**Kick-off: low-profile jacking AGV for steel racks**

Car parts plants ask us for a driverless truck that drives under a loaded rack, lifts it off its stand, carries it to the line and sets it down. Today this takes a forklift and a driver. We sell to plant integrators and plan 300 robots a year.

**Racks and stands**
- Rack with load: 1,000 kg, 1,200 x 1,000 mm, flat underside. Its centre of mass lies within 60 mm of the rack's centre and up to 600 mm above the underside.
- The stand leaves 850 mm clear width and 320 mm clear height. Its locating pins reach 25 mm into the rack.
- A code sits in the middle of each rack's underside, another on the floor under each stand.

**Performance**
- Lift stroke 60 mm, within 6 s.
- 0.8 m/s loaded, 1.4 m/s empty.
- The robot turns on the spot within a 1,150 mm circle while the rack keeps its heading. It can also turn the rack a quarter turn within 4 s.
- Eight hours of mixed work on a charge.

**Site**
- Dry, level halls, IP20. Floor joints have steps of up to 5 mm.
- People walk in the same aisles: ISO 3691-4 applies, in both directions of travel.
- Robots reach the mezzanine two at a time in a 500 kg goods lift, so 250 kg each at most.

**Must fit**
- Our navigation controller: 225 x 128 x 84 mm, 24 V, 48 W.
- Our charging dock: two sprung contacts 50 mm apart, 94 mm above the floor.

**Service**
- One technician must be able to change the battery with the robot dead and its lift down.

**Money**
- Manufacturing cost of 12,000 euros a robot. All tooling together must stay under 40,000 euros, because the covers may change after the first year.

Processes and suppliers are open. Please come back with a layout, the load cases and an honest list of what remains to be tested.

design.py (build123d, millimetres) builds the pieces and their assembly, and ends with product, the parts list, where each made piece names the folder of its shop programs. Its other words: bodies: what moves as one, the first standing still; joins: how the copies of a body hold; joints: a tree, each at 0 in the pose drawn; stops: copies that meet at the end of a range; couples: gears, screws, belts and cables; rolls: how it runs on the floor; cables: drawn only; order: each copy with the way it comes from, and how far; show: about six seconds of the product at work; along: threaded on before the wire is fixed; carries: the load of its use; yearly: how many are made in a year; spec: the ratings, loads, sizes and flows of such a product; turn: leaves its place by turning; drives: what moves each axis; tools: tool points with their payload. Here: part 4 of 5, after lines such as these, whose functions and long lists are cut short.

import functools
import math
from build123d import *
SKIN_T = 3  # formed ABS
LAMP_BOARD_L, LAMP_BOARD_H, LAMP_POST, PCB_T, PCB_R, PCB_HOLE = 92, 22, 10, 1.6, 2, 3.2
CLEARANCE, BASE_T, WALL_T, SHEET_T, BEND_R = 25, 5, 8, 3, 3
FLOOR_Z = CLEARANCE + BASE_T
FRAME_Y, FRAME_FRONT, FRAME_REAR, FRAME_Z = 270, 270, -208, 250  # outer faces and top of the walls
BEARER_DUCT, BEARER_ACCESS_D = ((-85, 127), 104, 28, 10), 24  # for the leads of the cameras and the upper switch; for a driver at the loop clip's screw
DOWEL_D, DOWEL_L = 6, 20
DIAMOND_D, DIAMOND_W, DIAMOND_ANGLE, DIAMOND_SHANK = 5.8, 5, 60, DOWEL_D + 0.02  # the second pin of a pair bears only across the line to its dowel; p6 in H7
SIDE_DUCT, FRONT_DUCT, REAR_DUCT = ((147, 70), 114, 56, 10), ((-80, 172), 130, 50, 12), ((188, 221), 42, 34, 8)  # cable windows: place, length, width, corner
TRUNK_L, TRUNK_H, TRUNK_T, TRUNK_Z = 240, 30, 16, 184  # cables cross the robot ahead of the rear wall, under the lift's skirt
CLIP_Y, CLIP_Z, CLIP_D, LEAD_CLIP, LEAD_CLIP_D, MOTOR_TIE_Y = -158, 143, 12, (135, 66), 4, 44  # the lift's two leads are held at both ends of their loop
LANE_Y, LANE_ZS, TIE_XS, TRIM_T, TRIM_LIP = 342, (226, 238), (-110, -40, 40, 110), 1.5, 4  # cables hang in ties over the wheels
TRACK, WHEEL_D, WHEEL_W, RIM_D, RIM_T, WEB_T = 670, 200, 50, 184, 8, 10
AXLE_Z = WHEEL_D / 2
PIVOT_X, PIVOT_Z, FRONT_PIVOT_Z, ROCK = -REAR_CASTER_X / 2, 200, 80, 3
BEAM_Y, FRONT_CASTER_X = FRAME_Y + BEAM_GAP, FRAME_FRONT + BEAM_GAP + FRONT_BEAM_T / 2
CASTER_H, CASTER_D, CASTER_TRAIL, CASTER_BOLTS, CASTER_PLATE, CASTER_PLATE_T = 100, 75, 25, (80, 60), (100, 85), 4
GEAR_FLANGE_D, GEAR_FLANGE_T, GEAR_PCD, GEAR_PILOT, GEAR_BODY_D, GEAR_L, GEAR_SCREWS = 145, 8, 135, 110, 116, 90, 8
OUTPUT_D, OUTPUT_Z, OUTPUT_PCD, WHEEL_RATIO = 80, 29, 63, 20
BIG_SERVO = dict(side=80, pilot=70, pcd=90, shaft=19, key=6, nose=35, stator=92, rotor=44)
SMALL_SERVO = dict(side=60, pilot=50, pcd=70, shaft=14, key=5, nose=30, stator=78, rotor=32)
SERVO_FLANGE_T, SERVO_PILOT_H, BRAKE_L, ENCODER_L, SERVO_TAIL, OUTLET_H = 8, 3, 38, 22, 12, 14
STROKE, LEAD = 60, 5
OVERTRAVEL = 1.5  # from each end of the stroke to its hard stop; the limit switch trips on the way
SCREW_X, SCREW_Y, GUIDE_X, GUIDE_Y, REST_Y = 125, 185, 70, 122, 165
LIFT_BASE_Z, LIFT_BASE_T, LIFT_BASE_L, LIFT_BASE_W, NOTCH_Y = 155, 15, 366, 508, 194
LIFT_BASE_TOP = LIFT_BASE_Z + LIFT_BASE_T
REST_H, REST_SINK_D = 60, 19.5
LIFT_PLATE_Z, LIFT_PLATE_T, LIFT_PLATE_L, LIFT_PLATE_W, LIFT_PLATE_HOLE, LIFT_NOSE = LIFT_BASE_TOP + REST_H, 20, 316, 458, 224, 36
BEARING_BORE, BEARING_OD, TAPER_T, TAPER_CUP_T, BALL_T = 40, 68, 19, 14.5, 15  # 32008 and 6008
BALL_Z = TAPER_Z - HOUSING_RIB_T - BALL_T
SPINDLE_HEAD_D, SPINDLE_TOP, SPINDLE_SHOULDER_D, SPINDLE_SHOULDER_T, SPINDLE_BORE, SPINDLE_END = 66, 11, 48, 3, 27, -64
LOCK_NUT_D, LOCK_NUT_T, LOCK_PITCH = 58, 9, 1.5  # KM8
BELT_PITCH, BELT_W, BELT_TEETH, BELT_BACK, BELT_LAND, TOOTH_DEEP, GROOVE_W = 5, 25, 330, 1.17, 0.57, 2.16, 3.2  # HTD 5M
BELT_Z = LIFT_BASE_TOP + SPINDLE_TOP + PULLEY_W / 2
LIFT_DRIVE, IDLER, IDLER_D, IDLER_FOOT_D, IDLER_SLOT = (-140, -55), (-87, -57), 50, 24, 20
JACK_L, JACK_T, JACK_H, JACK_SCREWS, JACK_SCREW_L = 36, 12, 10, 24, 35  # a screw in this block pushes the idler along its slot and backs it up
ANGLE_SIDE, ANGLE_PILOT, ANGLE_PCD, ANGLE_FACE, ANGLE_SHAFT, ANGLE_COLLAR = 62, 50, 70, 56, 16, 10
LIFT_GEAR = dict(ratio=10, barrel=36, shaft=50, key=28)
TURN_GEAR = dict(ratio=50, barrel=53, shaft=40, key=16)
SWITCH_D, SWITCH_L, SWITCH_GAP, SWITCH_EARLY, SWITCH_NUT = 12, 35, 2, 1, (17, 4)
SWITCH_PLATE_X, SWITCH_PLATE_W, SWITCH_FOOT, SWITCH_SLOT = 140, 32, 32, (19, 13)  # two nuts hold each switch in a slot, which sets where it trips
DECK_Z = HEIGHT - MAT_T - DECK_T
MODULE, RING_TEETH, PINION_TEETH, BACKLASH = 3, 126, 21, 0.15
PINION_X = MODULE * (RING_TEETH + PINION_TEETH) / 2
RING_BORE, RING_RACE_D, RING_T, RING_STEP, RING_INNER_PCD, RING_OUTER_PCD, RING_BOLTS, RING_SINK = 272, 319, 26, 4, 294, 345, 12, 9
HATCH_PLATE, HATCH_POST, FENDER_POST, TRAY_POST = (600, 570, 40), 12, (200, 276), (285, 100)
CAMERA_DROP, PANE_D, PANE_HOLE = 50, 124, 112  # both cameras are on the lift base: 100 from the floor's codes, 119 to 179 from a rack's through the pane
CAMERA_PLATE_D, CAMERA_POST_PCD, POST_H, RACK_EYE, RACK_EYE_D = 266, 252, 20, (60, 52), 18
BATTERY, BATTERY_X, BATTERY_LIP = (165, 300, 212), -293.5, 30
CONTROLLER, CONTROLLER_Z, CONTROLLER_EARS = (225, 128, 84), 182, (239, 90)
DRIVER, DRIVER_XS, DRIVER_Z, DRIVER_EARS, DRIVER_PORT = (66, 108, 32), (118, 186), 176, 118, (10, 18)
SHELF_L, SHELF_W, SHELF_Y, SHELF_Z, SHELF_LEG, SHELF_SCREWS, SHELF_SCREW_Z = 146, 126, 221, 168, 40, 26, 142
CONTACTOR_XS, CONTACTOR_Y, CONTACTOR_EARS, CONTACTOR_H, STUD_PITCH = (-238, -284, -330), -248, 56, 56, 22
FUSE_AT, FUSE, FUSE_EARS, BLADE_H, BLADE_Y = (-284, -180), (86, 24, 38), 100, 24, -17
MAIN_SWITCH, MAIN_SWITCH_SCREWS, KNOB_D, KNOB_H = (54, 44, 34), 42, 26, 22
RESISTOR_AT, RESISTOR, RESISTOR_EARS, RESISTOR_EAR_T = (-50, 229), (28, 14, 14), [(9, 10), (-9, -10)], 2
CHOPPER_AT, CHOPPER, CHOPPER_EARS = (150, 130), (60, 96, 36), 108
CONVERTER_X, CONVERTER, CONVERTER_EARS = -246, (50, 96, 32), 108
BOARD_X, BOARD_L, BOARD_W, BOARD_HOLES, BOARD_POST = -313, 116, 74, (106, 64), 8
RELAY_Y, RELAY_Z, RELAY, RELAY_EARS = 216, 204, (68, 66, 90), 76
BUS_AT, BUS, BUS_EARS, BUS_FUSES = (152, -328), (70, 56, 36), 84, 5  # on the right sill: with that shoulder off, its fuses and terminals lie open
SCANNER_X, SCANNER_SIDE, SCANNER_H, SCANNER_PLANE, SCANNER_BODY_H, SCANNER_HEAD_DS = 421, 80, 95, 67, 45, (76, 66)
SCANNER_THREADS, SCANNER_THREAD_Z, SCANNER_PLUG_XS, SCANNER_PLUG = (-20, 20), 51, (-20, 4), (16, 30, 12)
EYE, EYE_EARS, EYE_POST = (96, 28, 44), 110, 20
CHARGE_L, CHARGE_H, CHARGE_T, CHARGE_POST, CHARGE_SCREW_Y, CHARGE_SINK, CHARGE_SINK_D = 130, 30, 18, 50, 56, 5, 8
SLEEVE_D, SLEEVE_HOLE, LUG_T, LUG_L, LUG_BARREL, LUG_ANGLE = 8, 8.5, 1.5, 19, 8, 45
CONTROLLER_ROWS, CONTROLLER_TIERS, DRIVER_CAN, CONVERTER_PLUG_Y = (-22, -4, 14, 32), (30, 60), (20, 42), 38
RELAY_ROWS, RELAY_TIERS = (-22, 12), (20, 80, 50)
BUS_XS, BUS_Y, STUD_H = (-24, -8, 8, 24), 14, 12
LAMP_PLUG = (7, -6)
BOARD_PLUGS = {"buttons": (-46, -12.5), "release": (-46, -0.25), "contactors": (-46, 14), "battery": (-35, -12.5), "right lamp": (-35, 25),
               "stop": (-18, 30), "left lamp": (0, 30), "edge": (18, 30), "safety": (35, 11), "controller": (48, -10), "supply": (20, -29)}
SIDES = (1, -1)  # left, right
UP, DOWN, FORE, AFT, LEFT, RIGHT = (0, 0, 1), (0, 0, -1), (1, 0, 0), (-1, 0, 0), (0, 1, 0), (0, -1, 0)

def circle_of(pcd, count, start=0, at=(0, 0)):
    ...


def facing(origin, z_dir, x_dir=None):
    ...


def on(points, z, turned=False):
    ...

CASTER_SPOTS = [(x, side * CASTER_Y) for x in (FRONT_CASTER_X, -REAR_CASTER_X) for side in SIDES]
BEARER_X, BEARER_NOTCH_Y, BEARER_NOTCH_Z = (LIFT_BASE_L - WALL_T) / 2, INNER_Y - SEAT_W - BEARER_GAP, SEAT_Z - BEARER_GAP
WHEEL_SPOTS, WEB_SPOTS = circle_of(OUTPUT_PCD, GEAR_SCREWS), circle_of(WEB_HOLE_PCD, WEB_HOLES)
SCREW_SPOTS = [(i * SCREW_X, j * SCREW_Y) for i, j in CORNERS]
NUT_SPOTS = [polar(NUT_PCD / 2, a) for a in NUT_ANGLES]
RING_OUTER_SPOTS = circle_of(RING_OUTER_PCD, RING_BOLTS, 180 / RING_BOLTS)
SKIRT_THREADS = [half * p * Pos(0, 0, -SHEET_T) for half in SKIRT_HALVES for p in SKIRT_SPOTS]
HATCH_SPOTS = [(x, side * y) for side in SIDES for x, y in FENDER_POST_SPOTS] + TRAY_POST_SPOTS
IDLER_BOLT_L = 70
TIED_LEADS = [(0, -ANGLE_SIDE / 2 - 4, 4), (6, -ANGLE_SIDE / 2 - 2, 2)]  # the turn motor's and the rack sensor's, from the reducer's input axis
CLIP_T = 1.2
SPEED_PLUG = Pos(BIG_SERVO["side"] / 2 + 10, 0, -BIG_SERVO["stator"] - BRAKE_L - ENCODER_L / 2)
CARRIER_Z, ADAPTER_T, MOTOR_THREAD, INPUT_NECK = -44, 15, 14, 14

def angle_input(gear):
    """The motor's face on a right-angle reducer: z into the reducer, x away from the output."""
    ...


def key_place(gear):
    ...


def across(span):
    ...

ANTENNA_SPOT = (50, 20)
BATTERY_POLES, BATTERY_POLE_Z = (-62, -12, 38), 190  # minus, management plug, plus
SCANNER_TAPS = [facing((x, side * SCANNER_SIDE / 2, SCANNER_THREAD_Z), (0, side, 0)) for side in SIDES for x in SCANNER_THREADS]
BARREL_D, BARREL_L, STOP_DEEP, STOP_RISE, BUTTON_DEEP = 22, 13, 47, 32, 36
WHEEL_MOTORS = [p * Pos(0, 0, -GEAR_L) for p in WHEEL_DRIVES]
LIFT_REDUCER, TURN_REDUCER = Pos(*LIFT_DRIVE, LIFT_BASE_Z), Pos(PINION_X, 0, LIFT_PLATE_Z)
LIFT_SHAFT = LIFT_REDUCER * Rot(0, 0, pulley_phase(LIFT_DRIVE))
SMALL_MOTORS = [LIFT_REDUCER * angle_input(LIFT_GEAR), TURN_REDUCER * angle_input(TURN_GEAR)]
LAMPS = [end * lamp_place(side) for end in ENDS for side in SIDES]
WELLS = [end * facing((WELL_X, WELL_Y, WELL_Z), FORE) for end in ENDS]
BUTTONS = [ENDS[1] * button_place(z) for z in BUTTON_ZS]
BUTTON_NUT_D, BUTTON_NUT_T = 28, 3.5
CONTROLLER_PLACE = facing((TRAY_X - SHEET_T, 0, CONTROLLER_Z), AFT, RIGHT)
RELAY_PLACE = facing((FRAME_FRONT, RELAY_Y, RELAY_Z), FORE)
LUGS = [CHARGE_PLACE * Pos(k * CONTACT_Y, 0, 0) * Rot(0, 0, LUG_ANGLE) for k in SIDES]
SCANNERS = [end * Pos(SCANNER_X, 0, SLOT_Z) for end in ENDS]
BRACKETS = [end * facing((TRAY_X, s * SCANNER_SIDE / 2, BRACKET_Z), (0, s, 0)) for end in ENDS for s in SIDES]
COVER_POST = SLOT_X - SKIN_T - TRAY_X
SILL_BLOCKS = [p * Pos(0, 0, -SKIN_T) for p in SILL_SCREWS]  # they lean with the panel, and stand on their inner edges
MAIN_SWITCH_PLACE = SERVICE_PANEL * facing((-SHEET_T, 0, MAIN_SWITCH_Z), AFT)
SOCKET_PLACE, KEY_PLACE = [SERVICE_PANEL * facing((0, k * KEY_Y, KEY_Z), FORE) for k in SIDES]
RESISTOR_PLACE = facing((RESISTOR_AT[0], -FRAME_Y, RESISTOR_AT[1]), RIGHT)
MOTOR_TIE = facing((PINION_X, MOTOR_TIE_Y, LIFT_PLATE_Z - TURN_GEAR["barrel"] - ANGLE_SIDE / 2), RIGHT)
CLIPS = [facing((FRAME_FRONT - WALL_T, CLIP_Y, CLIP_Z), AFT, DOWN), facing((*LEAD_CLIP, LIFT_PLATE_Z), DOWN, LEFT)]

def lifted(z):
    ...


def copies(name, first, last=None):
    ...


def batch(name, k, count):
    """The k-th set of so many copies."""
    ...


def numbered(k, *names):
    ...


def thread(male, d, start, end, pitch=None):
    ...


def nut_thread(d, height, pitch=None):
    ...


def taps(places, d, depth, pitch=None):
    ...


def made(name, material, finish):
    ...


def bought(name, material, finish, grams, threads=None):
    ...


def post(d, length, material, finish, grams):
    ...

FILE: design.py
def spacer(d, length, grams):
    return bought(f"hexagon standoff M{d} x {length}, tapped through", "brass", "nickel", grams, nut_thread(d, length))


def servo(prefix, name, grams):
    parts = [("stator", "aluminium", "black paint"), ("rotor", "steel", "bright steel"), ("brake", "steel", "black paint"), ("encoder", "PA6", "black plastic")]
    return {f"{prefix} {part}": bought(name, material, finish, g) for (part, material, finish), g in zip(parts, grams)}


def angle_reducer(prefix, gear, grams):
    name = f"right-angle planetary reducer, size 60, {gear['ratio']}:1, sealed"
    threads = taps(on(circle_of(ANGLE_PCD, 4, 45), 0) + [angle_input(gear) * p for p in on(circle_of(SMALL_SERVO["pcd"], 4, 45), 0, True)], 5, MOTOR_THREAD)
    return {f"{prefix} reducer": bought(name, "aluminium and steel", "grey paint", grams, threads),
            f"{prefix} shaft": bought(name, "steel", "bright steel", 550, taps([lifted(gear["shaft"])], 6, 16)),
            f"{prefix} input": bought(name, "steel", "bright steel", 130)}


MILD, STRUCTURAL, ALLOY = "mild steel S235", "structural steel S355", "aluminium 6061-T6"
FRAME_PAINT, YELLOW, BLACK, DECK_GREY = "#2b2d30 paint", "#f7a900 plastic", "#121315 plastic", "#808285"
WHEEL_GEAR = "planetary reducer with output flange, size 110, 20:1, sealed"
CASTER = "heavy twin-wheel castor 75, plate 100 x 85, holes 80 x 60, 500 kg"
BALL_SCREW = "ball screw and nut 25 x 5, thread 130 long, 16.9 kN"
TAPER, BALL = "taper roller bearing 32008, 40 x 68 x 19", "sealed ball bearing 6008-2RS C3, 40 x 68 x 15"
IDLER_UNIT = "belt idler 50 x 30 on two sealed ball bearings, with post"
SLEW = "four-point slewing ring bearing 272 x 384 x 30, 126 outer teeth of module 3, sealed, with two dowel holes"
STOP_BUTTON = "emergency stop button 22 mm, low 30 mm head, twist release, 2 NC"
LARGE_WASHER, PANEL_NUT = "large washer M6, 6.6 x 22 x 2", "slotted round panel nut M22x1.5, 28 wide, 3.5 thick, brass"
BUTTON_THREAD = [thread(True, BARREL_D, (0, 0, 0), (0, 0, -22), 1.5)]
# Screws that go into tapped metal are set with medium threadlocker.
SCREWS = {
    "ISO4762 M3x8": ["Resistor screw"], "ISO4762 M3x12": ["Up camera screw", "Down camera screw", "Sensor screw"], "ISO4762 M4x6": ["Bracket screw"], "ISO4762 M4x8": ["Speaker screw"],
    "ISO4762 M4x10": ["Drive screw", "Block screw", "Chopper screw", "Tray screw", "Fender screw"],
    "ISO4762 M4x12": ["Relay screw"], "ISO4762 M4x14": ["Controller screw", "Module screw"],
    "ISO4762 M4x20": ["Charge block screw"],
    "ISO4762 M5x8": ["Foot screw"], "ISO4762 M5x10": ["Shelf screw", "Scanner screw"], "ISO4762 M5x16": ["Bush screw"],
    "ISO4762 M5x20": ["Reducer screw", "Motor screw"], "ISO4762 M5x25": ["Gearbox screw", "Contact screw"],
    "ISO4762 M6x20": ["Wheel screw", "Housing screw"], "ISO4762 M6x50": ["Nut screw"],
    "ISO4762 M8x12": ["Caster screw"], "ISO4762 M8x20": ["Stub screw", "Pivot screw", "End screw", "Rod screw"], "ISO4762 M8x25": ["Seat screw"],
    "ISO4762 M8x35": ["Ring screw"],
    "ISO7380 M3x6": ["Board screw", "Lamp board screw"], "ISO7380 M4x10": ["Cover screw", "Stud screw", "Main switch screw", "Clip screw"], "ISO7380 M4x12": ["Leg screw"],
    "ISO7380 M6x16": ["Pinion screw"], "ISO7380 M6x20": ["Pulley screw"],
    "ISO10642 M3x6": ["Lamp post screw"], "ISO10642 M4x10": ["Post screw", "Hatch screw"], "ISO10642 M4x12": ["Liner screw", "Skirt screw"],
    "ISO10642 M4x20": ["Jack block screw"], "ISO10642 M8x25": ["Deck screw"],
    "ISO2338 6x20": ["Dowel"], "ISO7089 M5": ["Contact washer"], "ISO10511 M4": ["Controller nut", "Module nut"], "ISO7040 M8": ["Idler nut"]}
MADE = [
    (MILD, FRAME_PAINT, ["Bumper rail", "Battery tray", "Pivot boss", "Screw block"]),
    (STRUCTURAL, FRAME_PAINT, ["Base plate", "Side wall", "Front wall", "Rear wall", "Lift seat", "Lift bearer", "Stop pin", "Side beam", "Front beam", "Caster pad", "Gusset"]),
    (STRUCTURAL, "#1b1c1e paint", ["Deck"]),
    (MILD, "zinc steel", ["End washer", "Pivot washer", "Fender", "Controller tray", "Battery strap", "Scanner bracket", "Power shelf", "Logic shelf", "Switch bracket", "Switch flag",
                          "Camera plate", "Service panel"]),
    ("aluminium 5052-H32", "#1b1c1e paint", ["Lift skirt", "Hatch plate"]),
    ("alloy steel 42CrMo4", "blackened steel", ["Pivot stub"]),
    ("steel C45", "blackened steel", ["Nut housing", "Nut spindle"]),
    ("steel C45", "ground steel", ["Bearing spacer", "Thrust ring"]),
    ("hardened shaft steel", "ground steel", ["Guide rod"]),
    ("case-hardening steel 16MnCr5", "blackened steel", ["Pinion"]),
    ("cast iron", "cast iron", ["Wheel hub"]),
    ("TPU", "#30302e plastic", ["Tread"]),
    ("foam", "black rubber", ["Battery pad"]),
    ("rubber", f"{DECK_GREY} rubber", ["Deck mat", "Centre mat"]),
    (ALLOY, "aluminium", ["Lift base", "Lift plate", "Cover block", "Cover stud", "Jack block"]),
    ("acetal (POM)", BLACK, ["Centre ring", "Charge block"]),
    ("copper", "silver", ["Charge contact"]),
    ("ABS", YELLOW, ["Shoulder cover"]),
    ("ABS", BLACK, ["Front cover", "Rear cover"]),
    ("acrylic", BLACK, ["Side inset"]),
    ("acrylic", "#dfeaff plastic", ["Lamp lens"]),
    ("acrylic", "clear", ["Camera pane"]),
    ("FR4", "green plastic", ["Interface board"]),
    ("FR4", "white plastic", ["Lamp board"])]

pieces = {
    **{name: entry for material, finish, names in MADE for each_name in names for name, entry in made(each_name, material, finish).items()},
    **{name: {"bought": standard} for standard, names in SCREWS.items() for name in names},
    "Panel screw": {"bought": "ISO7380 M5x12", "finish": "#f7a900 paint"},
    **servo("Wheel", "servo motor 48 V 750 W 3000 rpm, 80 flange, with 24 V brake of 3.2 N m and sin/cos safety encoder (PL d) with a second outlet", (1900, 750, 700, 180)),
    **servo("Servo", "servo motor 48 V 400 W 3000 rpm, 60 flange, with 24 V brake of 1.3 N m and batteryless multi-turn absolute encoder", (950, 380, 400, 100)),
    **angle_reducer("Lift", LIFT_GEAR, 1500), **angle_reducer("Turn", TURN_GEAR, 1800),
    "Wheel reducer": bought(WHEEL_GEAR, "steel", "grey paint", 3300, taps(on(circle_of(BIG_SERVO["pcd"], 4, 45), -GEAR_L, True), 5, MOTOR_THREAD)),
    "Wheel carrier": bought(WHEEL_GEAR, "steel", "bright steel", 2300, taps(on(WHEEL_SPOTS, OUTPUT_Z), 6, 15)),
    "Wheel sun": bought(WHEEL_GEAR, "steel", "bright steel", 250),
    "Pivot bush": bought("steel-backed PTFE bush with collar, bore 40, outside 44, 16 long", "steel, bronze and PTFE", "bronze", 42),
    "Caster plate": bought(CASTER, "steel", "zinc steel", 360),
    "Caster fork": bought(CASTER, "steel", "zinc steel", 480),
    "Caster wheels": bought(CASTER, "polyurethane on steel", "#30302e plastic", 920),
    "Thrust bearing cup": bought(TAPER, "bearing steel 100Cr6", "ground steel", 89),
    "Thrust bearing cone": bought(TAPER, "bearing steel 100Cr6", "ground steel", 181),
    "Ball bearing outer": bought(BALL, "bearing steel 100Cr6", "ground steel", 125),
    "Ball bearing inner": bought(BALL, "bearing steel 100Cr6", "ground steel", 67),
    "Spindle lock nut": bought("self-locking bearing nut KM8, M40 x 1.5", "steel", "bright steel", 85, nut_thread(BEARING_BORE, LOCK_NUT_T, LOCK_PITCH)),
    "Nut pulley": bought("timing pulley HTD 5M, 48 teeth, 25 mm belt, bore 40, six bolt holes", "aluminium", "aluminium", 240),
    "Drive pulley": bought("timing pulley HTD 5M, 24 teeth, 25 mm belt, bore 16, keyway, hub 16 long", "steel", "blackened steel", 240),
    "Pulley washer": bought(LARGE_WASHER, "steel", "zinc steel", 5),
    "Belt": bought(f"timing belt round-tooth 5 mm, {BELT_W} wide, polyurethane with steel cords, endless, {BELT_PITCH * BELT_TEETH} long, {BELT_TEETH} teeth", "TPU", "black rubber", 170),
    "Idler bolt": bought("carriage bolt M8 x 70, DIN 603, class 8.8, zinc plated", "steel", "zinc steel", 32, [thread(True, 8, (0, 0, -IDLER_BOLT_L), (0, 0, 22 - IDLER_BOLT_L))]),
    "Jack screw": bought(f"socket cap screw M5 x {JACK_SCREW_L}, class 8.8, threaded to the head", "steel", "blackened steel", 6, [thread(True, 5, (0, 0, 0), (0, 0, -JACK_SCREW_L))]),
    "Idler post": bought(IDLER_UNIT, "steel", "zinc steel", 90),
    "Idler roller": bought(IDLER_UNIT, "steel", "bright steel", 300),
    "Ball screw": bought(BALL_SCREW, "bearing steel", "bright steel", 460, taps([lifted(LIFT_PLATE_T - 1)], 8, 18)),
    "Ball nut": bought(BALL_SCREW, "bearing steel", "grey steel", 368),
    "Guide bush": bought("long linear ball bush LMF20LUU, round flange, sealed", "bearing steel", "bright steel", 260),
    "Diamond pin": bought(f"diamond locating pin, hardened and ground, shank {DOWEL_D} p6, head {DIAMOND_D}, {DOWEL_L} long", "steel", "ground steel", 4),
    "Rest post": post(8, REST_H, "steel", "zinc steel", 73),
    "Key": bought("parallel key DIN6885 A 5 x 5 x 20", "steel C45", "bright steel", 4),
    "Pinion washer": bought(LARGE_WASHER, "steel", "zinc steel", 5),
    "Slewing ring": bought(SLEW, "alloy steel 42CrMo4", "blackened steel", 4300),
    "Slewing gear": bought(SLEW, "alloy steel 42CrMo4", "blackened steel", 6000, taps(on(RING_OUTER_SPOTS, RING_STEP + RING_T), 8, 20)),
    "Proximity switch": bought("inductive proximity switch M12 x 1, 4 mm, 24 V NPN", "brass", "nickel", 25, [thread(True, SWITCH_D, (0, 0, 0), (0, 0, -SWITCH_L), 1)]),
    "Switch nut": bought("panel nut M12x1, 17 across flats, 4 thick", "brass", "nickel", 5, nut_thread(SWITCH_D, SWITCH_NUT[1], 1)),
    "Post": post(4, POST_H, "brass", "nickel", 7),
    "Camera post": post(3, CAMERA_DROP, "brass", "nickel", 11),
    "Board post": post(3, BOARD_POST, "brass", "nickel", 2),
    "Sensor post": post(3, EYE_POST, "brass", "nickel", 4),
    "Hatch post": post(4, HATCH_POST, "brass", "nickel", 4),
    "Cover post": spacer(4, COVER_POST, 9),
    "Charge post": spacer(4, CHARGE_POST, 13),
    "Lamp post": spacer(3, LAMP_POST, 2),
    "Code camera": bought("code reading camera with ring light, 24 V 4 W, Ethernet", "aluminium", "#1a1b1e paint", 260),
    "Rack sensor": bought("diffuse photoelectric sensor M18 x 1, 24 V NPN", "PBT", BLACK, 25, [thread(True, RACK_EYE_D, (0, 0, 0), (0, 0, -34), 1)]),
    "Rack sensor nut": bought("panel nut M18x1, 24 across flats, 4 thick", "brass", "nickel", 8, nut_thread(RACK_EYE_D, 4, 1)),
    "Servo drive": bought("servo drive 48 V, 25 A, 60 A peak, CAN, with 24 V logic supply, quick stop, two-channel safe torque off and brake output", "aluminium", "#303236 paint", 420),
    "Distribution block": bought("two-pole fused distribution block 125 A, covered, with five time-delay fuses 25 A", "PA6 and brass", "grey plastic", 280),
    "Brake chopper": bought("brake chopper for 48 V, switches at 57 V, with its resistor, 1.5 kW for 2 s", "aluminium", "aluminium", 380),
    "Precharge resistor": bought("aluminium-housed resistor 22 ohm 25 W, with leads", "aluminium", "#b89a3c paint", 14),
    "Main switch": bought("battery main switch 58 V 100 A, lockable knob", "PA6 and copper", "red plastic", 140, taps(on(across(MAIN_SWITCH_SCREWS), 0, True), 4, 10)),
    "Charge socket": bought("panel charge socket 22 mm, two touch-proof poles, 58 V, with its 15 A fuse", "PA6 and brass", BLACK, 25, BUTTON_THREAD),
    "Brake release switch": bought("panel key switch 22 mm, 2 positions, maintained, flush, 5 A", "stainless steel", "stainless steel", 40, BUTTON_THREAD),
    "Service nut": bought(PANEL_NUT, "brass", "nickel", 7, nut_thread(BARREL_D, BUTTON_NUT_T, 1.5)),
    "Speaker": bought("warning loudspeaker 66 square, 8 ohm, 5 W", "steel", "black paint", 140),
    "Safety relay": bought("programmable safety relay 24 V, PL d, with safe speed monitor for two sin/cos encoders, 20 inputs, field-select, immediate and delayed outputs, contactor feedback, monitored reset",
                           "PA6", "yellow plastic", 420),
    "Controller": bought("mobile robot controller 24 V 48 W, 225 x 128 x 84, with inertial sensor and Wi-Fi", "aluminium", "#3a4048 paint", 2500,
                         taps([facing((k * CONTROLLER[0] / 2, ANTENNA_SPOT[0], CONTROLLER[2] - ANTENNA_SPOT[1]), (k, 0, 0)) for k in SIDES], 6, 8, 0.7)),
    "Antenna": bought("dual-band stub antenna, SMA", "ABS", BLACK, 8, [thread(True, 6, (0, 0, 0), (0, 0, -6), 0.7)]),
    "Laser scanner": bought("safety laser scanner 80 x 80 x 95, type 3, PL d, 24 V 6 W, protective fields to 4 m chosen by two-channel inputs, two safety outputs, range 20 m, Ethernet",
                            "aluminium and PC", "#15161a plastic", 600, taps(SCANNER_TAPS, 5, 8)),
    "Depth camera": bought("depth camera 5 V 3 W, USB 3", "aluminium and glass", "#202226 paint", 130),
    "Contactor": bought("sealed DC contactor 100 A, coil 24 V 5 W, with mirror contact and terminal boots", "PA6 and copper", BLACK, 200),
    "Main fuse": bought("covered fuse block 58 V with a bolt-down fuse 80 A and a blade fuse 10 A", "PA6 and copper", BLACK, 130),
    "Contact sleeve": bought("plain spacer 8 x 5.3 x 15, tinned brass", "brass", "tin", 4),
    "Contact lug": bought("tubular cable lug 10 mm2, M5, tinned copper", "copper", "tin", 4),
    **{f"{name} grommet": bought(f"push-on grommet strip for {t} mm plate, cut to {round(2 * (duct[1] + duct[2]) - 1.7 * duct[3])}", "rubber EPDM", "black rubber", grams)
       for name, duct, t, grams in (("Side", SIDE_DUCT, WALL_T, 11), ("Front", FRONT_DUCT, WALL_T, 12), ("Rear", REAR_DUCT, WALL_T, 5), ("Bearer", BEARER_DUCT, WALL_T, 9))},
    "Trunking": bought(f"self-adhesive cable trunking {TRUNK_H} x {TRUNK_T} with lid, cut to {TRUNK_L}", "PVC", "grey plastic", 30),
    **{name: bought(f"nylon P-clip {d} mm, 10 wide, M4, black", "pa6", "black plastic", grams) for name, d, grams in (("Loop clip", CLIP_D, 0.95), ("Lead clip", LEAD_CLIP_D, 0.5))},
    "Motor cable tie": bought("nylon cable tie 4.8 wide, pulled tight round a square housing and cut off", "pa66", "natural white nylon", 2),
    "Cable tie": bought("nylon tie strap 4.8 wide, pulled tight and cut off", "pa66", "natural white nylon", 1.45),
    "Converter": bought("isolated DC converter 48 V to 24 V, 10 A", "aluminium", "aluminium", 350),
    "Battery": bought("lithium iron phosphate battery 48 V 32 Ah, 100 A peak, with protection board, thermistor and switch line", "steel case", "#1f3550 paint", 19000),
    "Bumper": bought("pressure-sensitive safety edge 20 x 25, two-channel, switches within 2 mm, gives 12 mm, self-adhesive", "rubber EPDM", "black rubber", 400),
    "Stop button body": bought(STOP_BUTTON, "pa6", "black plastic", 14, [thread(True, BARREL_D, (0, 0, -BARREL_L), (0, 0, -0.5), 1.5)]),
    "Stop button head": bought(STOP_BUTTON, "pa6", "red plastic", 9),
    "Stop button nut": bought(STOP_BUTTON, "pa6", "grey plastic", 4, [thread(False, BARREL_D, (0, 0, -8), (0, 0, -2), 1.5)]),
    "Stop button contacts": bought(STOP_BUTTON, "pa6", "grey plastic", 28),
    "Start button": bought("panel push button 22 mm, momentary, flush, 5 A", "stainless steel", "stainless steel", 30, BUTTON_THREAD),
    "Reset button": bought("panel push button 22 mm, momentary, flush, 5 A, red", "aluminium", "#8a1c1c paint", 25, BUTTON_THREAD),
    "Button nut": bought(PANEL_NUT, "brass", "nickel", 7, nut_thread(BARREL_D, BUTTON_NUT_T, 1.5)),
}
pieces["Nut spindle"]["threads"] = [thread(True, BEARING_BORE, (0, 0, SPINDLE_END), (0, 0, BALL_Z - 1), LOCK_PITCH)]

HANDS = {1: "left", 2: "right"}
FOUR = range(1, 5)
CASTER_MOUNT = lambda k: numbered(k, "Caster pad", "Caster plate") + batch("Caster screw", k, 4)
bodies = {"frame": ["Base plate-1"]}

for k, hand in HANDS.items():
    bodies[f"{hand} rocker"] = (numbered(k, "Side beam", "Pivot boss", "Gusset", "Wheel reducer", "Wheel stator", "Wheel brake", "Wheel encoder") + batch("Pivot bush", k, 2)
                                + CASTER_MOUNT(k + 2) + batch("Reducer screw", k, GEAR_SCREWS) + batch("Motor screw", k, 4))
    bodies[f"{hand} wheel"] = numbered(k, "Wheel carrier", "Wheel hub", "Tread") + batch("Wheel screw", k, GEAR_SCREWS)
    bodies[f"{hand} rotor"] = numbered(k, "Wheel rotor", "Wheel sun")
bodies["front rocker"] = ["Front beam-1", "Pivot boss-3"] + batch("Pivot bush", 3, 2) + CASTER_MOUNT(1) + CASTER_MOUNT(2)
for k in FOUR:
    bodies[f"swivel {k}"] = numbered(k, "Caster fork")
    bodies[f"caster {k}"] = numbered(k, "Caster wheels")
    bodies[f"nut {k}"] = numbered(k, "Nut spindle", "Bearing spacer", "Thrust bearing cone", "Ball bearing inner", "Spindle lock nut", "Nut pulley", "Ball nut") + batch("Nut screw", k, len(NUT_SPOTS))
bodies |= {
    "lift pulley": numbered(1, "Lift shaft", "Key", "Drive pulley", "Pulley washer", "Pulley screw"),
    "lift rotor": numbered(1, "Servo rotor", "Lift input"),
    "idler": ["Idler roller-1"],
    "lift": (numbered(1, "Lift plate", "Turn reducer", "Slewing ring", "Camera plate", "Camera pane", "Rack sensor", "Rack sensor nut", "Switch flag", "Motor cable tie", "Lead clip")
             + numbered(2, "Servo stator", "Servo brake", "Servo encoder", "Clip screw", "Dowel", "Diamond pin") + copies("Lift skirt", 1, 2) + copies("Skirt screw", 1, len(SKIRT_THREADS))
             + copies("End washer", 1, 8) + copies("End screw", 1, 8) + batch("Gearbox screw", 2, 4) + batch("Motor screw", 4, 4) + copies("Ring screw", 1, RING_BOLTS)
             + [c for k in FOUR for c in numbered(k, "Ball screw", "Guide rod", "Rod screw", "Post", "Cover screw")]),
    "pinion": numbered(1, "Turn shaft", "Pinion", "Pinion washer", "Pinion screw") + ["Key-2"],
    "turn rotor": ["Servo rotor-2", "Turn input-1"],
    "deck": numbered(1, "Deck", "Slewing gear", "Deck mat", "Centre mat", "Centre ring") + copies("Deck screw", 1, RING_BOLTS) + copies("Liner screw", 1, 4)}

COVERS = ["Front cover-1", "Rear cover-1"]
joins = [
    *[[c, "Base plate-1", "weld"] for c in numbered(1, "Front wall", "Rear wall", "Battery tray") + copies("Side wall", 1, 2) + copies("Bumper rail", 1, 2) + copies("Screw block", 1, 6)],
    *[[cross, side, "weld"] for cross in numbered(1, "Front wall", "Rear wall") + copies("Lift bearer", 1, 2) for side in copies("Side wall", 1, 2)],
    *[[f"Lift seat-{k}", f"Side wall-{2 - k % 2}", "weld"] for k in FOUR],
    *[[f"Stop pin-{k}", wall, "weld"] for k, wall in enumerate(copies("Side wall", 1, 2) + ["Front wall-1"] * 2, 1)],
    ["Dowel-1", "Lift seat-1", "press"], ["Diamond pin-1", "Lift seat-4", "press"], *[[pin, "Lift plate-1", "press"] for pin in numbered(2, "Dowel", "Diamond pin")],
    ["Motor cable tie-1", "Turn reducer-1", "tie"], ["Trunking-1", "Rear wall-1", "glue"], ["Camera pane-1", "Camera plate-1", "glue"],
    *[[c, f"Fender-{k}", "tie"] for k in HANDS for c in batch("Cable tie", k, len(TIE_XS))],
    *[[c, f"Side beam-{k}", "weld"] for k in HANDS for c in (f"Pivot boss-{k}", f"Caster pad-{k + 2}", f"Gusset-{k}")],
    *[[f"Gusset-{k}", f"Caster pad-{k + 2}", "weld"] for k in HANDS],
    *[[c, "Front beam-1", "weld"] for c in ("Pivot boss-3", "Caster pad-1", "Caster pad-2")],
    *[[c, f"Pivot boss-{k}", "press"] for k in (1, 2, 3) for c in batch("Pivot bush", k, 2)],
    *[[f"Tread-{k}", f"Wheel hub-{k}", "overmould"] for k in HANDS],
    *[[f"{ring_name}-{k}", f"{seat}-{k}", "press"] for k in FOUR
      for ring_name, seat in (("Thrust bearing cup", "Nut housing"), ("Ball bearing outer", "Nut housing"), ("Thrust bearing cone", "Nut spindle"))],
    # The mats and the safety edges are self-adhesive; the centre mat peels off to reach the deck's screws.
    ["Deck mat-1", "Deck-1", "glue"], ["Centre mat-1", "Deck-1", "glue"],
    *[[f"Battery pad-{k}", "Battery strap-1", "glue"] for k in (1, 2)],
    *[[f"Bumper-{k}", f"Bumper rail-{k}", "glue"] for k in (1, 2)],
    *[[c, cover, "glue"] for k, cover in enumerate(COVERS, 1) for c in batch("Lamp lens", k, 2) + batch("Cover block", k, 2)],
    *[[f"Side inset-{k}", f"Shoulder cover-{k}", "glue"] for k in (1, 2)]]


def hinge(name, on_body, at, axis, **more):
    return {"name": name, "type": "hinge", "on": on_body, "moves": name, "at": list(at), "axis": list(axis), **more}


joints = [
    *[joint for (k, hand), s in zip(HANDS.items(), SIDES) for joint in (
        hinge(f"{hand} rocker", "frame", (PIVOT_X, s * BEAM_Y, PIVOT_Z), LEFT, range=[-ROCK, ROCK], holds_by="load"),
        hinge(f"{hand} wheel", f"{hand} rocker", (0, s * TRACK / 2, AXLE_Z), LEFT),
        hinge(f"{hand} rotor", f"{hand} rocker", (0, s * (BEAM_Y - GEAR_L), AXLE_Z), LEFT))],
    hinge("front rocker", "frame", (FRONT_CASTER_X, 0, FRONT_PIVOT_Z), FORE, range=[-ROCK, ROCK], holds_by="load"),
    *[joint for k, (x, y), rocker in zip(FOUR, CASTER_SPOTS, ("front", "front", "left", "right")) for joint in (
        hinge(f"swivel {k}", f"{rocker} rocker", (x, y, CASTER_H), UP),
        hinge(f"caster {k}", f"swivel {k}", (x - CASTER_TRAIL, y, CASTER_D / 2), LEFT))],
    {"name": "lift", "type": "slide", "on": "frame", "moves": "lift", "at": [0, 0, LIFT_PLATE_Z], "axis": list(UP), "range": [-OVERTRAVEL, STROKE + OVERTRAVEL]},
    *[hinge(f"nut {k}", "frame", (*spot, LIFT_BASE_TOP), DOWN) for k, spot in zip(FOUR, SCREW_SPOTS)],
    hinge("lift pulley", "frame", (*LIFT_DRIVE, LIFT_BASE_Z), DOWN),
    hinge("idler", "frame", (*IDLER, BELT_Z), DOWN),
    hinge("lift rotor", "frame", SMALL_MOTORS[0].position, LEFT),
    {**hinge("turn", "lift", (0, 0, DECK_Z), UP), "moves": "deck"},
    hinge("pinion", "lift", (PINION_X, 0, LIFT_PLATE_Z), UP),
    hinge("turn rotor", "lift", SMALL_MOTORS[1].position, LEFT)]

couples = [
    *[{"follows": f"{hand} rotor", "drive": f"{hand} wheel", "ratio": WHEEL_RATIO, "between": numbered(k, "Wheel sun", "Wheel carrier"), "unit": True} for k, hand in HANDS.items()],
    {"follows": "nut 4", "drive": "lift", "ratio": 360 / LEAD, "between": numbered(4, "Ball nut", "Ball screw"), "unit": True},
    *[{"follows": f"nut {k}", "drive": "nut 4", "between": [f"Nut pulley-{k}", "Nut pulley-4"], "belt": "Belt-1"} for k in (1, 2, 3)],
    {"follows": "lift pulley", "drive": "nut 4", "between": ["Drive pulley-1", "Nut pulley-4"], "belt": "Belt-1"},
    {"follows": "idler", "drive": "lift pulley", "between": ["Idler roller-1", "Drive pulley-1"], "belt": "Belt-1", "crossed": True},
    {"follows": "lift rotor", "drive": "lift pulley", "ratio": LIFT_GEAR["ratio"], "between": ["Lift input-1", "Lift shaft-1"], "unit": True},
    {"follows": "pinion", "drive": "turn", "ratio": -RING_TEETH / PINION_TEETH, "between": ["Pinion-1", "Slewing gear-1"]},
    {"follows": "turn rotor", "drive": "pinion", "ratio": TURN_GEAR["ratio"], "between": ["Turn input-1", "Turn shaft-1"], "unit": True}]


def put(names, way=None, travel=60, **more):
    return {"put": [names] if isinstance(names, str) else names, **({"from": list(way), "travel": travel} if way else {}), **more}


def aside(name, steps, way=None, travel=60, **more):
    """A group that is built on the bench, then put in."""
    return [{"group": name, "steps": steps}, put(f"@{name}", way, travel, **more)]


def axis_of(place, sign=1):
    return [round(sign * c, 4) for c in Plane(place).z_dir]


def opposite(way):
    return [-c for c in way]


def motor(prefix, k):
    return numbered(k, *[f"{prefix} {part}" for part in ("stator", "rotor", "brake", "encoder")])


def pivot_steps(k, out):
    return [put(f"Pivot boss-{k}", opposite(out)), put(f"Pivot bush-{2 * k - 1}", opposite(out), 30), put(f"Pivot bush-{2 * k}", out, 30)]


def caster_steps(k):
    return [put(numbered(k, "Caster plate", "Caster fork", "Caster wheels"), DOWN, 130), put(batch("Caster screw", k, 4), DOWN, 12.5)]


def keeper_steps(k, out):
    return [put(f"Pivot washer-{k}", out), put(f"Pivot screw-{k}", out)]


def stud_steps(k):
    return [put(batch("Cover stud", k, 2), UP, 20), put(batch("Stud screw", k, 2), DOWN, 20)]


def scanner_steps(k, out):
    sides = [step for n in (2 * k - 1, 2 * k) for step in (put(f"Scanner bracket-{n}", axis_of(BRACKETS[n - 1]), 20), put(batch("Scanner screw", n, 2), axis_of(BRACKETS[n - 1]), 20))]
    return aside(f"scanner {k}", [put(f"Laser scanner-{k}"), *sides], out, 30) + [put(batch("Bracket screw", k, 4), out, 20)]


def side_rocker_steps(k, out):
    inward = opposite(out)
    return aside(f"{HANDS[k]} rocker", [
        put(f"Side beam-{k}"), put(f"Caster pad-{k + 2}", DOWN), put(f"Gusset-{k}", UP), *pivot_steps(k, out),
        put(numbered(k, "Wheel reducer", "Wheel carrier", "Wheel sun"), inward), put(batch("Reducer screw", k, GEAR_SCREWS), inward, 30),
        put(motor("Wheel", k), inward), put(batch("Motor screw", k, 4), inward, 30),
        *aside(f"{HANDS[k]} wheel", [put(f"Wheel hub-{k}"), put(f"Tread-{k}", in_place="poured")], out), put(batch("Wheel screw", k, GEAR_SCREWS), out)],
        out, 340) + keeper_steps(k, out) + caster_steps(k + 2)


def nut_steps(k):
    return aside(f"nut unit {k}", [
        put(f"Nut housing-{k}"), put(numbered(k, "Thrust bearing cup", "Thrust bearing cone"), UP), put(f"Nut spindle-{k}", UP, 80), put(f"Bearing spacer-{k}", DOWN, 40),
        put(numbered(k, "Ball bearing outer", "Ball bearing inner"), DOWN, 30), put(f"Spindle lock nut-{k}", DOWN, 20)], UP, 80) + [
        put(batch("Housing screw", k, 4), UP), put(f"Nut pulley-{k}", UP), put(numbered(k, "Ball nut", "Ball screw"), UP, 130), put(batch("Nut screw", k, len(NUT_SPOTS)), UP)]


def gearmotor_steps(k, prefix):
    return aside(f"{prefix.lower()} gearmotor", [
        put(numbered(1, f"{prefix} reducer", f"{prefix} shaft", f"{prefix} input")), put(motor("Servo", k), LEFT), put(batch("Motor screw", k + 2, 4), LEFT, 30),
        put(f"Key-{k}", axis_of([LIFT_SHAFT, TURN_REDUCER][k - 1] * key_place(LIFT_GEAR)), 10)], DOWN, 80) + [put(batch("Gearbox screw", k, 4), UP, 40)]


def end_cover_steps(k, out):
    steps = [put(COVERS[k - 1]), put(batch("Cover block", k, 2), UP, 40)]
    for n in (2 * k - 1, 2 * k):
        front, back = axis_of(LAMPS[n - 1]), axis_of(LAMPS[n - 1], -1)
        steps += [put(batch("Lamp post", n, 2), back, 15), put(batch("Lamp post screw", n, 2), front, 20), put(f"Lamp lens-{n}", front, 20),
                  put(f"Lamp board-{n}", back, 15), put(batch("Lamp board screw", n, 2), back, 15)]
    steps += [put(numbered(k, "Stop button body", "Stop button head"), out), put(f"Stop button nut-{k}", opposite(out), 20), put(f"Stop button contacts-{k}", opposite(out), 20)]
    if k == 2:
        steps += [put(["Start button-1", "Reset button-1"], axis_of(BUTTONS[0])), put(copies("Button nut", 1, 2), axis_of(BUTTONS[0], -1), 45)]
    return aside(COVERS[k - 1][:-2].lower(), steps, out, 300) + [put(batch("Leg screw", k, 2), UP, 20), put(batch("Cover screw", k + 2, 2), out)]


order = [
    # the welded frame
    put("Base plate-1"),
    *aside("side walls", [put("Side wall-1"), put(["Lift seat-1", "Lift seat-3"], RIGHT, 20), put(copies("Lift bearer", 1, 2), RIGHT),
                          *aside("right wall", [put("Side wall-2"), put(["Lift seat-2", "Lift seat-4"], LEFT, 20)], RIGHT)], UP),
    put(copies("Bumper rail", 1, 2) + ["Battery tray-1"] + copies("Screw block", 1, 6), UP), put(numbered(1, "Front wall", "Rear wall"), UP, 240),
    *[put(f"Stop pin-{k}", out, 20) for k, out in enumerate((LEFT, RIGHT, FORE, FORE), 1)],
    put(numbered(1, "Dowel", "Diamond pin"), UP, 20),
    put(copies("Side grommet", 1, 2) + numbered(1, "Front grommet", "Bearer grommet") + copies("Rear grommet", 1, 2), in_place="wound"),
    put("Loop clip-1", AFT, 20), put("Clip screw-1", AFT, 20),
    # running gear
    *[step for k, out in enumerate((LEFT, RIGHT, FORE), 1) for step in (
        put(f"Pivot stub-{k}", path=[[45 * c for c in out], [0, 0, 220]]), put(batch("Stub screw", k, 4), out, 30), put(f"Thrust ring-{k}", out, 50))],
    *side_rocker_steps(1, LEFT), *side_rocker_steps(2, RIGHT),
    *aside("front rocker", [put("Front beam-1"), put(copies("Caster pad", 1, 2), DOWN), *pivot_steps(3, FORE), *caster_steps(1), *caster_steps(2)], path=[[46, 0, 0], [0, 0, 260]]),
    *keeper_steps(3, FORE),
    # on the base plate
    put(numbered(1, "Distribution block", "Speaker", "Service panel"), UP, 240), put("Brake chopper-1", path=[[-10, 0, 0], [0, 0, 240]]),
    put(copies("Block screw", 1, 2) + copies("Chopper screw", 1, 2) + copies("Speaker screw", 1, 4) + copies("Foot screw", 5, 6), UP, 30),
    put("Main switch-1", axis_of(MAIN_SWITCH_PLACE), 30), put(copies("Main switch screw", 1, 2) + numbered(1, "Charge socket", "Brake release switch"), axis_of(KEY_PLACE), 45),
    put(copies("Service nut", 1, 2), axis_of(KEY_PLACE, -1), 36),
    put("Switch bracket-1", UP, 240), put(copies("Foot screw", 1, 2), UP, 20), put(copies("Proximity switch", 1, 2), AFT, 30),
    put(copies("Switch nut", 1, 2), FORE, 20), put(copies("Switch nut", 3, 4), AFT, 20), put("Trunking-1", FORE, 20),
    # the lift
    *aside("lift module", [
        put("Lift base-1"), *[step for k in FOUR for step in nut_steps(k)],
        put(copies("Guide bush", 1, 4), DOWN, 80), put(copies("Bush screw", 1, 16), DOWN, 30),
        put(copies("Rest post", 1, 2) + numbered(1, "Code camera", "Jack block"), UP), put(copies("Up camera screw", 1, 4) + copies("Jack block screw", 1, 2), UP, 30),
        put(copies("Camera post", 1, 4), DOWN, 20), put("Code camera-2", DOWN), put(copies("Down camera screw", 1, 4), DOWN, 20),
        *gearmotor_steps(1, "Lift"), put("Drive pulley-1", UP), put("Pulley washer-1", UP, 20), put("Pulley screw-1", UP, 30), put("Belt-1", in_place="wound"),
        put(numbered(1, "Idler post", "Idler roller"), LEFT, 10), put("Idler bolt-1", DOWN, 80), put("Jack screw-1", LEFT, 40),
        *aside("lift plate", [
            put("Lift plate-1"), put(copies("Guide rod", 1, 4), DOWN, 20), put(copies("Rod screw", 1, 4) + numbered(2, "Dowel", "Diamond pin"), UP, 30),
            *gearmotor_steps(2, "Turn"), put("Pinion-1", UP), put("Pinion washer-1", UP, 20), put("Pinion screw-1", UP, 30),
            put("Lift skirt-1", LEFT, 80), put("Lift skirt-2", RIGHT, 80),
            *[put(f"Skirt screw-{n}", axis_of(place), 20) for n, place in enumerate(SKIRT_THREADS, 1)],
            put("Lead clip-1", DOWN, 20), put("Clip screw-2", DOWN, 20), put("Motor cable tie-1", in_place="tied")], UP, 180),
        # The plate comes down on the rest posts with the belt slack, and the end screws draw each ball screw up to it, turning its nut.
        # Only then is the belt jacked tight, through the plate's opening: a tooth is 0.1 of height, so the four screws share the load.
        put(copies("End washer", 1, 4), UP, 20), put(copies("End screw", 1, 4), UP, 30), put("Idler nut-1", UP, 20),
        put(copies("End washer", 5, 8), DOWN, 20), put("Switch flag-1", DOWN, 20), put(copies("End screw", 5, 8), DOWN, 30)], UP, 240),
    put(copies("Seat screw", 1, 8), UP, 40),
    put(numbered(1, "Slewing ring", "Slewing gear"), UP), put(copies("Ring screw", 1, RING_BOLTS) + copies("Post", 1, 4), UP),
    *aside("camera plate", [put("Camera plate-1"), put("Camera pane-1", UP, 20), put("Rack sensor-1", UP), put("Rack sensor nut-1", DOWN, 40)], UP),
    put(copies("Cover screw", 1, 4), UP, 20),
    # electrics
    put(copies("Servo drive", 1, 4), UP, 160), put(copies("Drive screw", 1, 4), LEFT, 20), put(copies("Drive screw", 5, 8), RIGHT, 20),
    put("Safety relay-1", FORE, 30), put(copies("Relay screw", 1, 2), FORE, 20), put("Precharge resistor-1", RIGHT, 20), put(copies("Resistor screw", 1, 2), RIGHT, 20),
    *aside("controller tray", [
        put("Controller tray-1"), *stud_steps(3), put(copies("Cover post", 1, 2), FORE, 20), put(copies("Post screw", 1, 2), AFT, 20),
        put("Controller-1", AFT, 20), put(copies("Controller screw", 1, 4), AFT, 20), put(copies("Controller nut", 1, 4), FORE, 20), put("Antenna-1", RIGHT, 20), put("Antenna-2", LEFT, 20),
        *scanner_steps(1, FORE), put(copies("Sensor post", 1, 2), FORE, 20), put("Depth camera-1", FORE, 30), put(copies("Sensor screw", 1, 2), FORE, 20)], UP, 240),
    *aside("power shelf", [put("Power shelf-1"), put(copies("Contactor", 1, 3) + ["Main fuse-1"], UP, 20), put(copies("Module screw", 1, 8), UP, 20),
                           put(copies("Module nut", 1, 8), DOWN, 20)], UP, 140),
    *aside("logic shelf", [put("Logic shelf-1"), put(["Converter-1"] + copies("Board post", 1, 4), UP, 20), put(copies("Module screw", 9, 10), UP, 20), put(copies("Module nut", 9, 10), DOWN, 20),
                           put("Interface board-1", UP, 20), put(copies("Board screw", 1, 4), UP, 20)], UP, 140),
    put(copies("Shelf screw", 1, 4), path=[[-20, 0, 0], [0, 0, 8], [-260, 0, 0]]), put("Battery-1", UP, 240),
    *aside("battery strap", [
        put("Battery strap-1"), *stud_steps(4), put(copies("Battery pad", 1, 2), DOWN, 20), put(copies("Charge post", 1, 2) + copies("Cover post", 3, 4), AFT, 20), put(copies("Post screw", 3, 6), FORE, 20),
        *scanner_steps(2, AFT),
        *aside("charge plate", [put("Charge block-1"), put(copies("Charge contact", 1, 2), AFT, 20),
                                *[put(copies(f"Contact {name}", 1, 2), FORE, 30) for name in ("sleeve", "lug", "washer", "screw")]], AFT, 20),
        put(copies("Charge block screw", 1, 2), AFT, 30)], AFT, 280),
    put(copies("Foot screw", 3, 4) + copies("Foot screw", 7, 8) + copies("Tray screw", 1, 2), UP, 20),
    # covers and deck
    *[step for k, hand in HANDS.items() for step in aside(f"{hand} fender", [put(f"Fender-{k}"), *stud_steps(k)], UP, 20)],
    put(copies("Fender screw", 1, 6), UP, 20), put(copies("Cable tie", 1, 2 * len(TIE_XS)), in_place="tied"), put("Bumper-1", FORE, 280), put("Bumper-2", AFT, 280),
    put(copies("Hatch post", 1, len(HATCH_SPOTS)), UP, 20), put("Hatch plate-1", UP, 30), put(copies("Hatch screw", 1, len(HATCH_SPOTS)), UP, 20),
    *end_cover_steps(1, FORE), *end_cover_steps(2, AFT),
    *[step for k, out in ((1, RIGHT), (2, LEFT)) for step in aside(f"shoulder {k}", [put(f"Shoulder cover-{k}"), put(f"Side inset-{k}", opposite(out), 20)], out, 400)],
    *[put(batch("Panel screw", k, 2), axis_of(SILL_BLOCKS[2 * k - 1]), 20) for k in (1, 2)],
    *aside("deck", [put("Deck-1"), put("Centre ring-1", DOWN, 20), put(copies("Liner screw", 1, 4), DOWN, 20), put("Deck mat-1", UP, 20)], UP),
    put(copies("Deck screw", 1, RING_BOLTS), UP, 40), put("Centre mat-1", UP, 20)]


def rounded(points, radius):
    """Places and directions along a polyline with its corners rounded."""
    ways = [(b - a).normalized() for a, b in zip(points, points[1:])]
    runs = [(b - a).length for a, b in zip(points, points[1:])]
    turns = [0, *(math.tan(math.radians(u.get_angle(v)) / 2) for u, v in zip(ways, ways[1:])), 0]
    through = [(points[0], ways[0])]
    for k, at in enumerate(points[1:-1], 1):
        r = min(radius, *(0.98 * runs[n] / (turns[n] + turns[n + 1]) for n in (k - 1, k)))
        before, after = ways[k - 1], ways[k]
        bulge = (after - before).normalized() * r * (math.hypot(1, turns[k]) - 1)
        through += [(at - before * r * turns[k], before), (at + bulge, (before + after).normalized()), (at + after * r * turns[k], after)]
    return through + [(points[-1], ways[-1])]


def cable(d, colour, *corners):
    """A cable through its corners. A name among them is the body that carries what follows; from one body to the next the cable hangs free."""
    stretches = [("frame", [])][isinstance(corners[0], str):]
    for corner in corners:
        if isinstance(corner, str):
            stretches.append((corner, []))
        else:
            stretches[-1][1].append(Vector(corner))
    through = [[body, [round(c, 2) for c in at], [round(c, 3) for c in way]] for body, points in stretches for at, way in rounded(points, 4 * d)]
    return {"d": d, "finish": f"{colour} rubber", "through": through}


def spot(place, x=0, y=0, z=0):
    return (place * Pos(x, y, z)).position


def level(point, z):
    return Vector(point[0] if isinstance(point, tuple) else point.X, point[1] if isinstance(point, tuple) else point.Y, z)


OVER_Z, BUS_Z, DUCT_Z, SPEED_Z, FLOOR_LANE_Z = 245, 90, 85, 73, 40  # above the contactors and the distribution block, twice through the side walls, on the base plate
LOW_LANE, HIGH_LANE = LANE_ZS
TOP_LANE_Y, TOP_LANE = LANE_Y + 7, HIGH_LANE + 6.5
MINUS_POLE, BATTERY_PLUG, PLUS_POLE = [Vector(BATTERY_X + x, -BATTERY[1] / 2 - 6, FLOOR_Z + SHEET_T + BATTERY_POLE_Z) for x in BATTERY_POLES]
FUSE_IN, FUSE_OUT = Vector(PLUS_POLE.X, FUSE_AT[1], SHELF_Z + FUSE[2]), Vector(FUSE_AT[0] - FUSE[0] / 2, FUSE_AT[1], SHELF_Z + BLADE_H)
BLADE_IN, BLADE_OUT = [Vector(FUSE_AT[0] - k * STUD_PITCH / 2, FUSE_AT[1] + BLADE_Y - 3.5, SHELF_Z + BLADE_H) for k in SIDES]
SWITCH_IN, SWITCH_OUT = [spot(MAIN_SWITCH_PLACE, -k * STUD_PITCH / 2, 0, MAIN_SWITCH[2] + 7) for k in SIDES]
K2, K1, K3 = [Vector(x, CONTACTOR_Y, SHELF_Z + CONTACTOR_H) for x in CONTACTOR_XS]
CONVERTER_IN, CONVERTER_OUT = [Vector(CONVERTER_X, SHELF_Y - k * CONVERTER_PLUG_Y, SHELF_Z + CONVERTER[2] + 10) for k in SIDES]
CHOPPER_PLUG = Vector(CHOPPER_AT[0], CHOPPER_AT[1] - CONVERTER_PLUG_Y, FLOOR_Z + CHOPPER[2] + 10)
PLUG = {name: Vector(BOARD_X - y, SHELF_Y + x, SHELF_Z + BOARD_POST + PCB_T) for name, (x, y) in BOARD_PLUGS.items()}
WHEEL_PLUGS = [spot(p, BIG_SERVO["side"] / 2 + OUTLET_H / 2, 0, -BIG_SERVO["stator"] - BRAKE_L / 2) - (0, 0, 11) for p in WHEEL_MOTORS]
LIFT_PLUG, TURN_PLUG = [spot(p, SMALL_SERVO["side"] / 2 + OUTLET_H / 2, 0, -SMALL_SERVO["stator"] - BRAKE_L / 2) for p in SMALL_MOTORS]
STOP_FRONT, STOP_REAR = [spot(p, 0, 0, 7 - STOP_DEEP) for p in WELLS]
START_BACK, RESET_BACK = [[spot(p, 0, -k * 4, -BUTTON_DEEP - z) for z in (0, 18)] for p, k in zip(BUTTONS, SIDES)]
LOOP_AXIS, LEAD_AXIS = [spot(p, z=d / 2 + CLIP_T) for p, d in zip(CLIPS, (CLIP_D, LEAD_CLIP_D))]
BEARER_LANE = BEARER_X - 10  # behind the front bearer
RESISTOR_LANE, RISER_X = FRAME_Z - 2.5, 228  # between the right stub's flange and the fender; ahead of the left drives


def stud(contactor, end, toward):
    """The side of a contactor's front (1) or rear (-1) stud."""
    return contactor + (end * STUD_PITCH / 2, 0, 7) + Vector(toward) * 3


def coil_port(contactor, end):
    """A plug on a contactor's outer face, then the corner in front of it."""
    return [contactor + (end * 8, -21 - y, -19) for y in (0, 14)]


def bus_port(k, row, z):
    """The corner over a terminal of the distribution block's inner (1) or outer (-1) row, then the terminal."""
    at = (BUS_AT[0] + BUS_XS[k], BUS_AT[1] + row * BUS_Y)
    return level(at, z), level(at, FLOOR_Z + BUS[2] - 2)


def scanner_port(k, plug, side, y):
    """A scanner's safety (0) or Ethernet (1) plug, then the corner beside it at y."""
    at = spot(SCANNERS[k], SCANNER_PLUG_XS[plug], 0, SCANNER_PLANE + SCANNER_PLUG[2] / 2)
    return at + (0, side * SCANNER_PLUG[1] / 2, 0), at + (0, side * y, 0)


def resistor_lead(k):
    """One of the resistor's leads, as far as the end of the side wall."""
    at = spot(RESISTOR_PLACE, -RESISTOR[0] / 2, 0, 4 + 6 * k)
    return at, at - (10, 0, 0), (PIVOT_X + 30, at.Y, RESISTOR_LANE), (PIVOT_X - 25, at.Y, RESISTOR_LANE)


def speed_lead(k, inside, x, y, row):
    """From a wheel's encoder, by a loop to the frame and through the left wall, to the safety relay."""
    plug, (_, at) = spot(WHEEL_MOTORS[k] * SPEED_PLUG), relay_port(1, 0, row)
    return (f"{HANDS[k + 1]} rocker", plug, plug + (14, 0, 0), "frame", *inside, (x, 200, SPEED_Z), (x, y, SPEED_Z), (RISER_X, y, SPEED_Z), (RISER_X, y, at.Z), (at.X, y, at.Z), at)


def drive_port(k, end, side, z):
    """A plug under a drive, then the corner below it."""
    at = (DRIVER_XS[k] + end * DRIVER_PORT[0], side * (FRAME_Y + DRIVER_PORT[1]))
    return level(at, DRIVER_Z - DRIVER[1] / 2 - 8), level(at, z)


def face_port(k, end, side, row, out=16):
    """A drive's CAN (row 1) or safety (row -1) plug, then the corner in front of it."""
    at = Vector(DRIVER_XS[k] + end * DRIVER_CAN[0], side * (FRAME_Y + DRIVER[2] + 4), DRIVER_Z + row * DRIVER_CAN[1])
    return at, at + (0, side * out, 0)


def controller_port(side, tier, row, out=32):
    """The corner beside one of the controller's sockets, then the socket."""
    at = spot(CONTROLLER_PLACE, -side * (CONTROLLER[0] / 2 + 6), CONTROLLER_ROWS[row], CONTROLLER_TIERS[tier])
    return at + (0, side * out, 0), at


def relay_port(side, tier, row, out=24):
    """The corner beside one of the safety relay's plugs, then the plug."""
    at = spot(RELAY_PLACE, side * (RELAY[0] / 2 + 6), RELAY_ROWS[row], RELAY_TIERS[tier])
    return at + (0, side * out, 0), at


def board_port(name, z):
    return level(PLUG[name], z), PLUG[name]


def lamp_port(k):
    """The plug behind a lamp, then the corner behind it."""
    return [spot(LAMPS[k], *LAMP_PLUG, -SKIN_T - LAMP_POST - PCB_T - z) for z in (0, 20)]


def lug_port(k, run):
    """The corner in line with a charge contact's lug, then its barrel."""
    return [spot(LUGS[k], LUG_L + x, 0, -LUG_BARREL / 2) for x in (run, 0)]


def socket_lead(k):
    """A pole of the charge socket, then the corner behind it."""
    return [spot(SOCKET_PLACE, k * 4, 0, -BUTTON_DEEP - z) for z in (0, 11)]


TRUNK_ZS = [REAR_DUCT[0][1] + (row - 1.5) * 6.5 for row in range(4)]


def trunk(lane, row, right_x, left_x):
    """From the power shelf through the rear wall, along the trunking and back through the wall to the logic shelf."""
    x, y, z = FRAME_REAR + WALL_T + 4.5 + 6.5 * lane, REAR_DUCT[0][0] - 2 + 10 * lane, TRUNK_ZS[row]
    low, mouth = z + TRUNK_Z - REAR_DUCT[0][1], TRUNK_L / 2 + 8
    half = [(x, mouth, low), (x, y - 21, z), (x, y, z)]
    return (right_x, -y, z), *[(u, -v, w) for u, v, w in half[::-1]], *half, (left_x, y, z)


def to_front_bay(x, y, z, tier, row):
    """Through the front wall's window at this height, to the controller."""
    beside, at = controller_port(-1, tier, row, 50 - 14 * tier)
    lane = FRAME_FRONT + 7 + 8 * tier
    return (x, y, z), (lane, y, z), (lane, beside.Y, beside.Z), beside, at


def service_loop(k, z):
    """From the wall's clip to the tie under the turn reducer. The clip is at half stroke, so the loop is as long up as down, and slack between."""
    x, under, _ = TIED_LEADS[k]
    tied = spot(MOTOR_TIE, x, under)
    return LOOP_AXIS + (0, -30, z), LOOP_AXIS + (0, 8, z), "lift", (tied.X, -ANGLE_SIDE / 2 - 2, tied.Z), tied + (0, 30, 0)


# Rails
#   48 V, 80 A: battery > main fuse > main switch > contactors K1 and K2 in series > distribution block > a 25 A fuse for each servo drive (60 A peak)
#     and the brake chopper, which takes the braking energy when K1 and K2 are open or the battery is full. 10 mm2.
#     K2 closes 1 s after K1; until then the drives' capacitors charge through the 22 ohm resistor across it, at 2.5 A.
#   48 V, 40 A: charge contacts > contactor K3 > main switch > main fuse > battery. K3 is open until the controller has docked. 10 mm2.
#   48 V, 15 A: charge socket > its fuse > main switch, for a battery too flat to dock.
#   48 V, 4 A: main switch > 10 A blade fuse > converter.
#   24 V, 6.9 A at most: converter > interface board, which has a fuse for each branch, none over half of what the converter gives:
#     controller 5 A and safety relay 4 A, on 10 A pins; buttons, release key, contactor loom and each rear lamp 0.5 A, on 3 A pins.
#   24 V, 2 A each: controller outputs > code cameras, switches, front lamps, and the drives' logic by way of the CAN cables, so positions outlast a stop.
#   24 V, 2.8 A: safety relay, by outputs that are proof against shorts > scanners, coils of K1 and K2, and the four brakes by way of the drives' safety plugs.
#   5 V, 1 A: controller USB > depth camera.
# Motors, each with its brake and encoder in one hybrid cable: left wheel on drive 1, lift on 2 (CAN 1); right wheel on 3, turn on 4 (CAN 2).
# Sensors: scanners and code cameras on Ethernet; limit and rack switches on the controller's inputs; battery management by way of the board.
#   The lift and the turn have absolute encoders and need no homing.
# Speed: each wheel's safety encoder also has a cable of its own to the speed monitor in the safety relay. The relay, not the controller, chooses the scanners' fields
#   from the two wheels' speed and direction, by two-channel lines in the scanners' cables; it stops the robot if a wheel is too fast or its sine and cosine disagree.
# Stop circuit: both scanners, the front stop button and the front edge each have a two-channel input of the safety relay; the rear button and edge share one.
#   A stop gives the drives a quick stop at once; at standstill, or after 1.1 s, the relay sets safe torque off, takes the brakes' 24 V away and drops K1 and K2.
#   Their mirror contacts must close before the reset button is heeded. With K1 and K2 open, the key switch frees the two wheel brakes for pushing.
cables = [
    # 48 V
    cable(7, "red", PLUS_POLE, PLUS_POLE + (0, -15, 0), FUSE_IN),
    cable(7, "red", FUSE_OUT, level(SWITCH_IN, FUSE_OUT.Z), SWITCH_IN + (0, 0, 3)),
    cable(7, "red", SWITCH_OUT + (0, 0, 3), level(SWITCH_OUT, 196), (-328, -212, 226), stud(K3, 1, LEFT)),
    cable(7, "red", stud(K3, 1, FORE), stud(K1, -1, AFT)),
    cable(7, "red", stud(K1, 1, FORE), stud(K2, -1, AFT)),
    cable(7, "red", stud(K2, 1, RIGHT), (-227, -LANE_Y, LOW_LANE), *bus_port(1, -1, LOW_LANE)),
    cable(7, "black", MINUS_POLE, (-358, -215, 223), (-358, -285, 220), (-290, -LANE_Y, HIGH_LANE), *bus_port(2, -1, HIGH_LANE)),
    cable(7, "red", stud(K3, -1, AFT), (-378, -218, 236), (-388, -192, 160), (-406, -150, 136), (-410, -110, 122), *lug_port(0, 18)),
    cable(7, "black", MINUS_POLE + (-10, 0, -4), (-390, -166, 212), (-400, -150, 160), (-404, -100, 134), *lug_port(1, 32)),
    cable(3, "red", *socket_lead(-1), SWITCH_OUT - (0, 0, 3)),
    cable(3, "black", *socket_lead(1), level(socket_lead(1)[1], 180), (-344, -196, 200), (-342, -172, 204), MINUS_POLE + (6, 0, -7)),
    cable(3, "red", *resistor_lead(0), (-213, -275, 233), stud(K2, 1, FORE)),
    cable(3, "red", *resistor_lead(1), (-249, -280, 236), stud(K2, -1, RIGHT)),
    cable(4, "red", stud(K1, -1, LEFT), level(BLADE_IN, K1.Z + 7), BLADE_IN),
    cable(4, "red", BLADE_OUT, level(BLADE_OUT, TRUNK_ZS[2]), *trunk(0, 2, -245, -218), level(CONVERTER_IN + (6, -3, 0), TRUNK_ZS[2]), CONVERTER_IN + (6, -3, 0)),
    cable(4, "black", MINUS_POLE + (7, 0, 7), *trunk(0, 3, MINUS_POLE.X + 7, -218), level(CONVERTER_IN + (-6, -3, 0), TRUNK_ZS[3]), CONVERTER_IN + (-6, -3, 0)),
    *[cable(8, "orange", *drive_port(k, end, -1, 101), *bus_port(port, 1, 77)) for k, end, port in ((0, 1, 0), (1, -1, 3))],
    cable(8, "orange", *drive_port(0, 1, 1, DUCT_Z), (SWITCH_PLATE_X + 13, -GUIDE_Y, BUS_Z), *bus_port(1, 1, BUS_Z)),
    cable(8, "orange", *drive_port(1, -1, 1, DUCT_Z), (BEARER_LANE - 3, 235, DUCT_Z), *bus_port(2, 1, BUS_Z)),
    cable(6, "orange", CHOPPER_PLUG, level(CHOPPER_PLUG, 103), (BEARER_LANE, -190, 103), (BEARER_LANE, -235, DUCT_Z), (187, -308, DUCT_Z), *bus_port(3, -1, DUCT_Z)),
    # motors
    *[cable(8, "orange", *drive_port(0, -1, s, 56), (108, s * 232, 52), (80, s * 196, 52), f"{hand} rocker", (plug.X, s * 125, 54), level(plug, 54), plug)
      for hand, s, plug in zip(HANDS.values(), SIDES, WHEEL_PLUGS)],
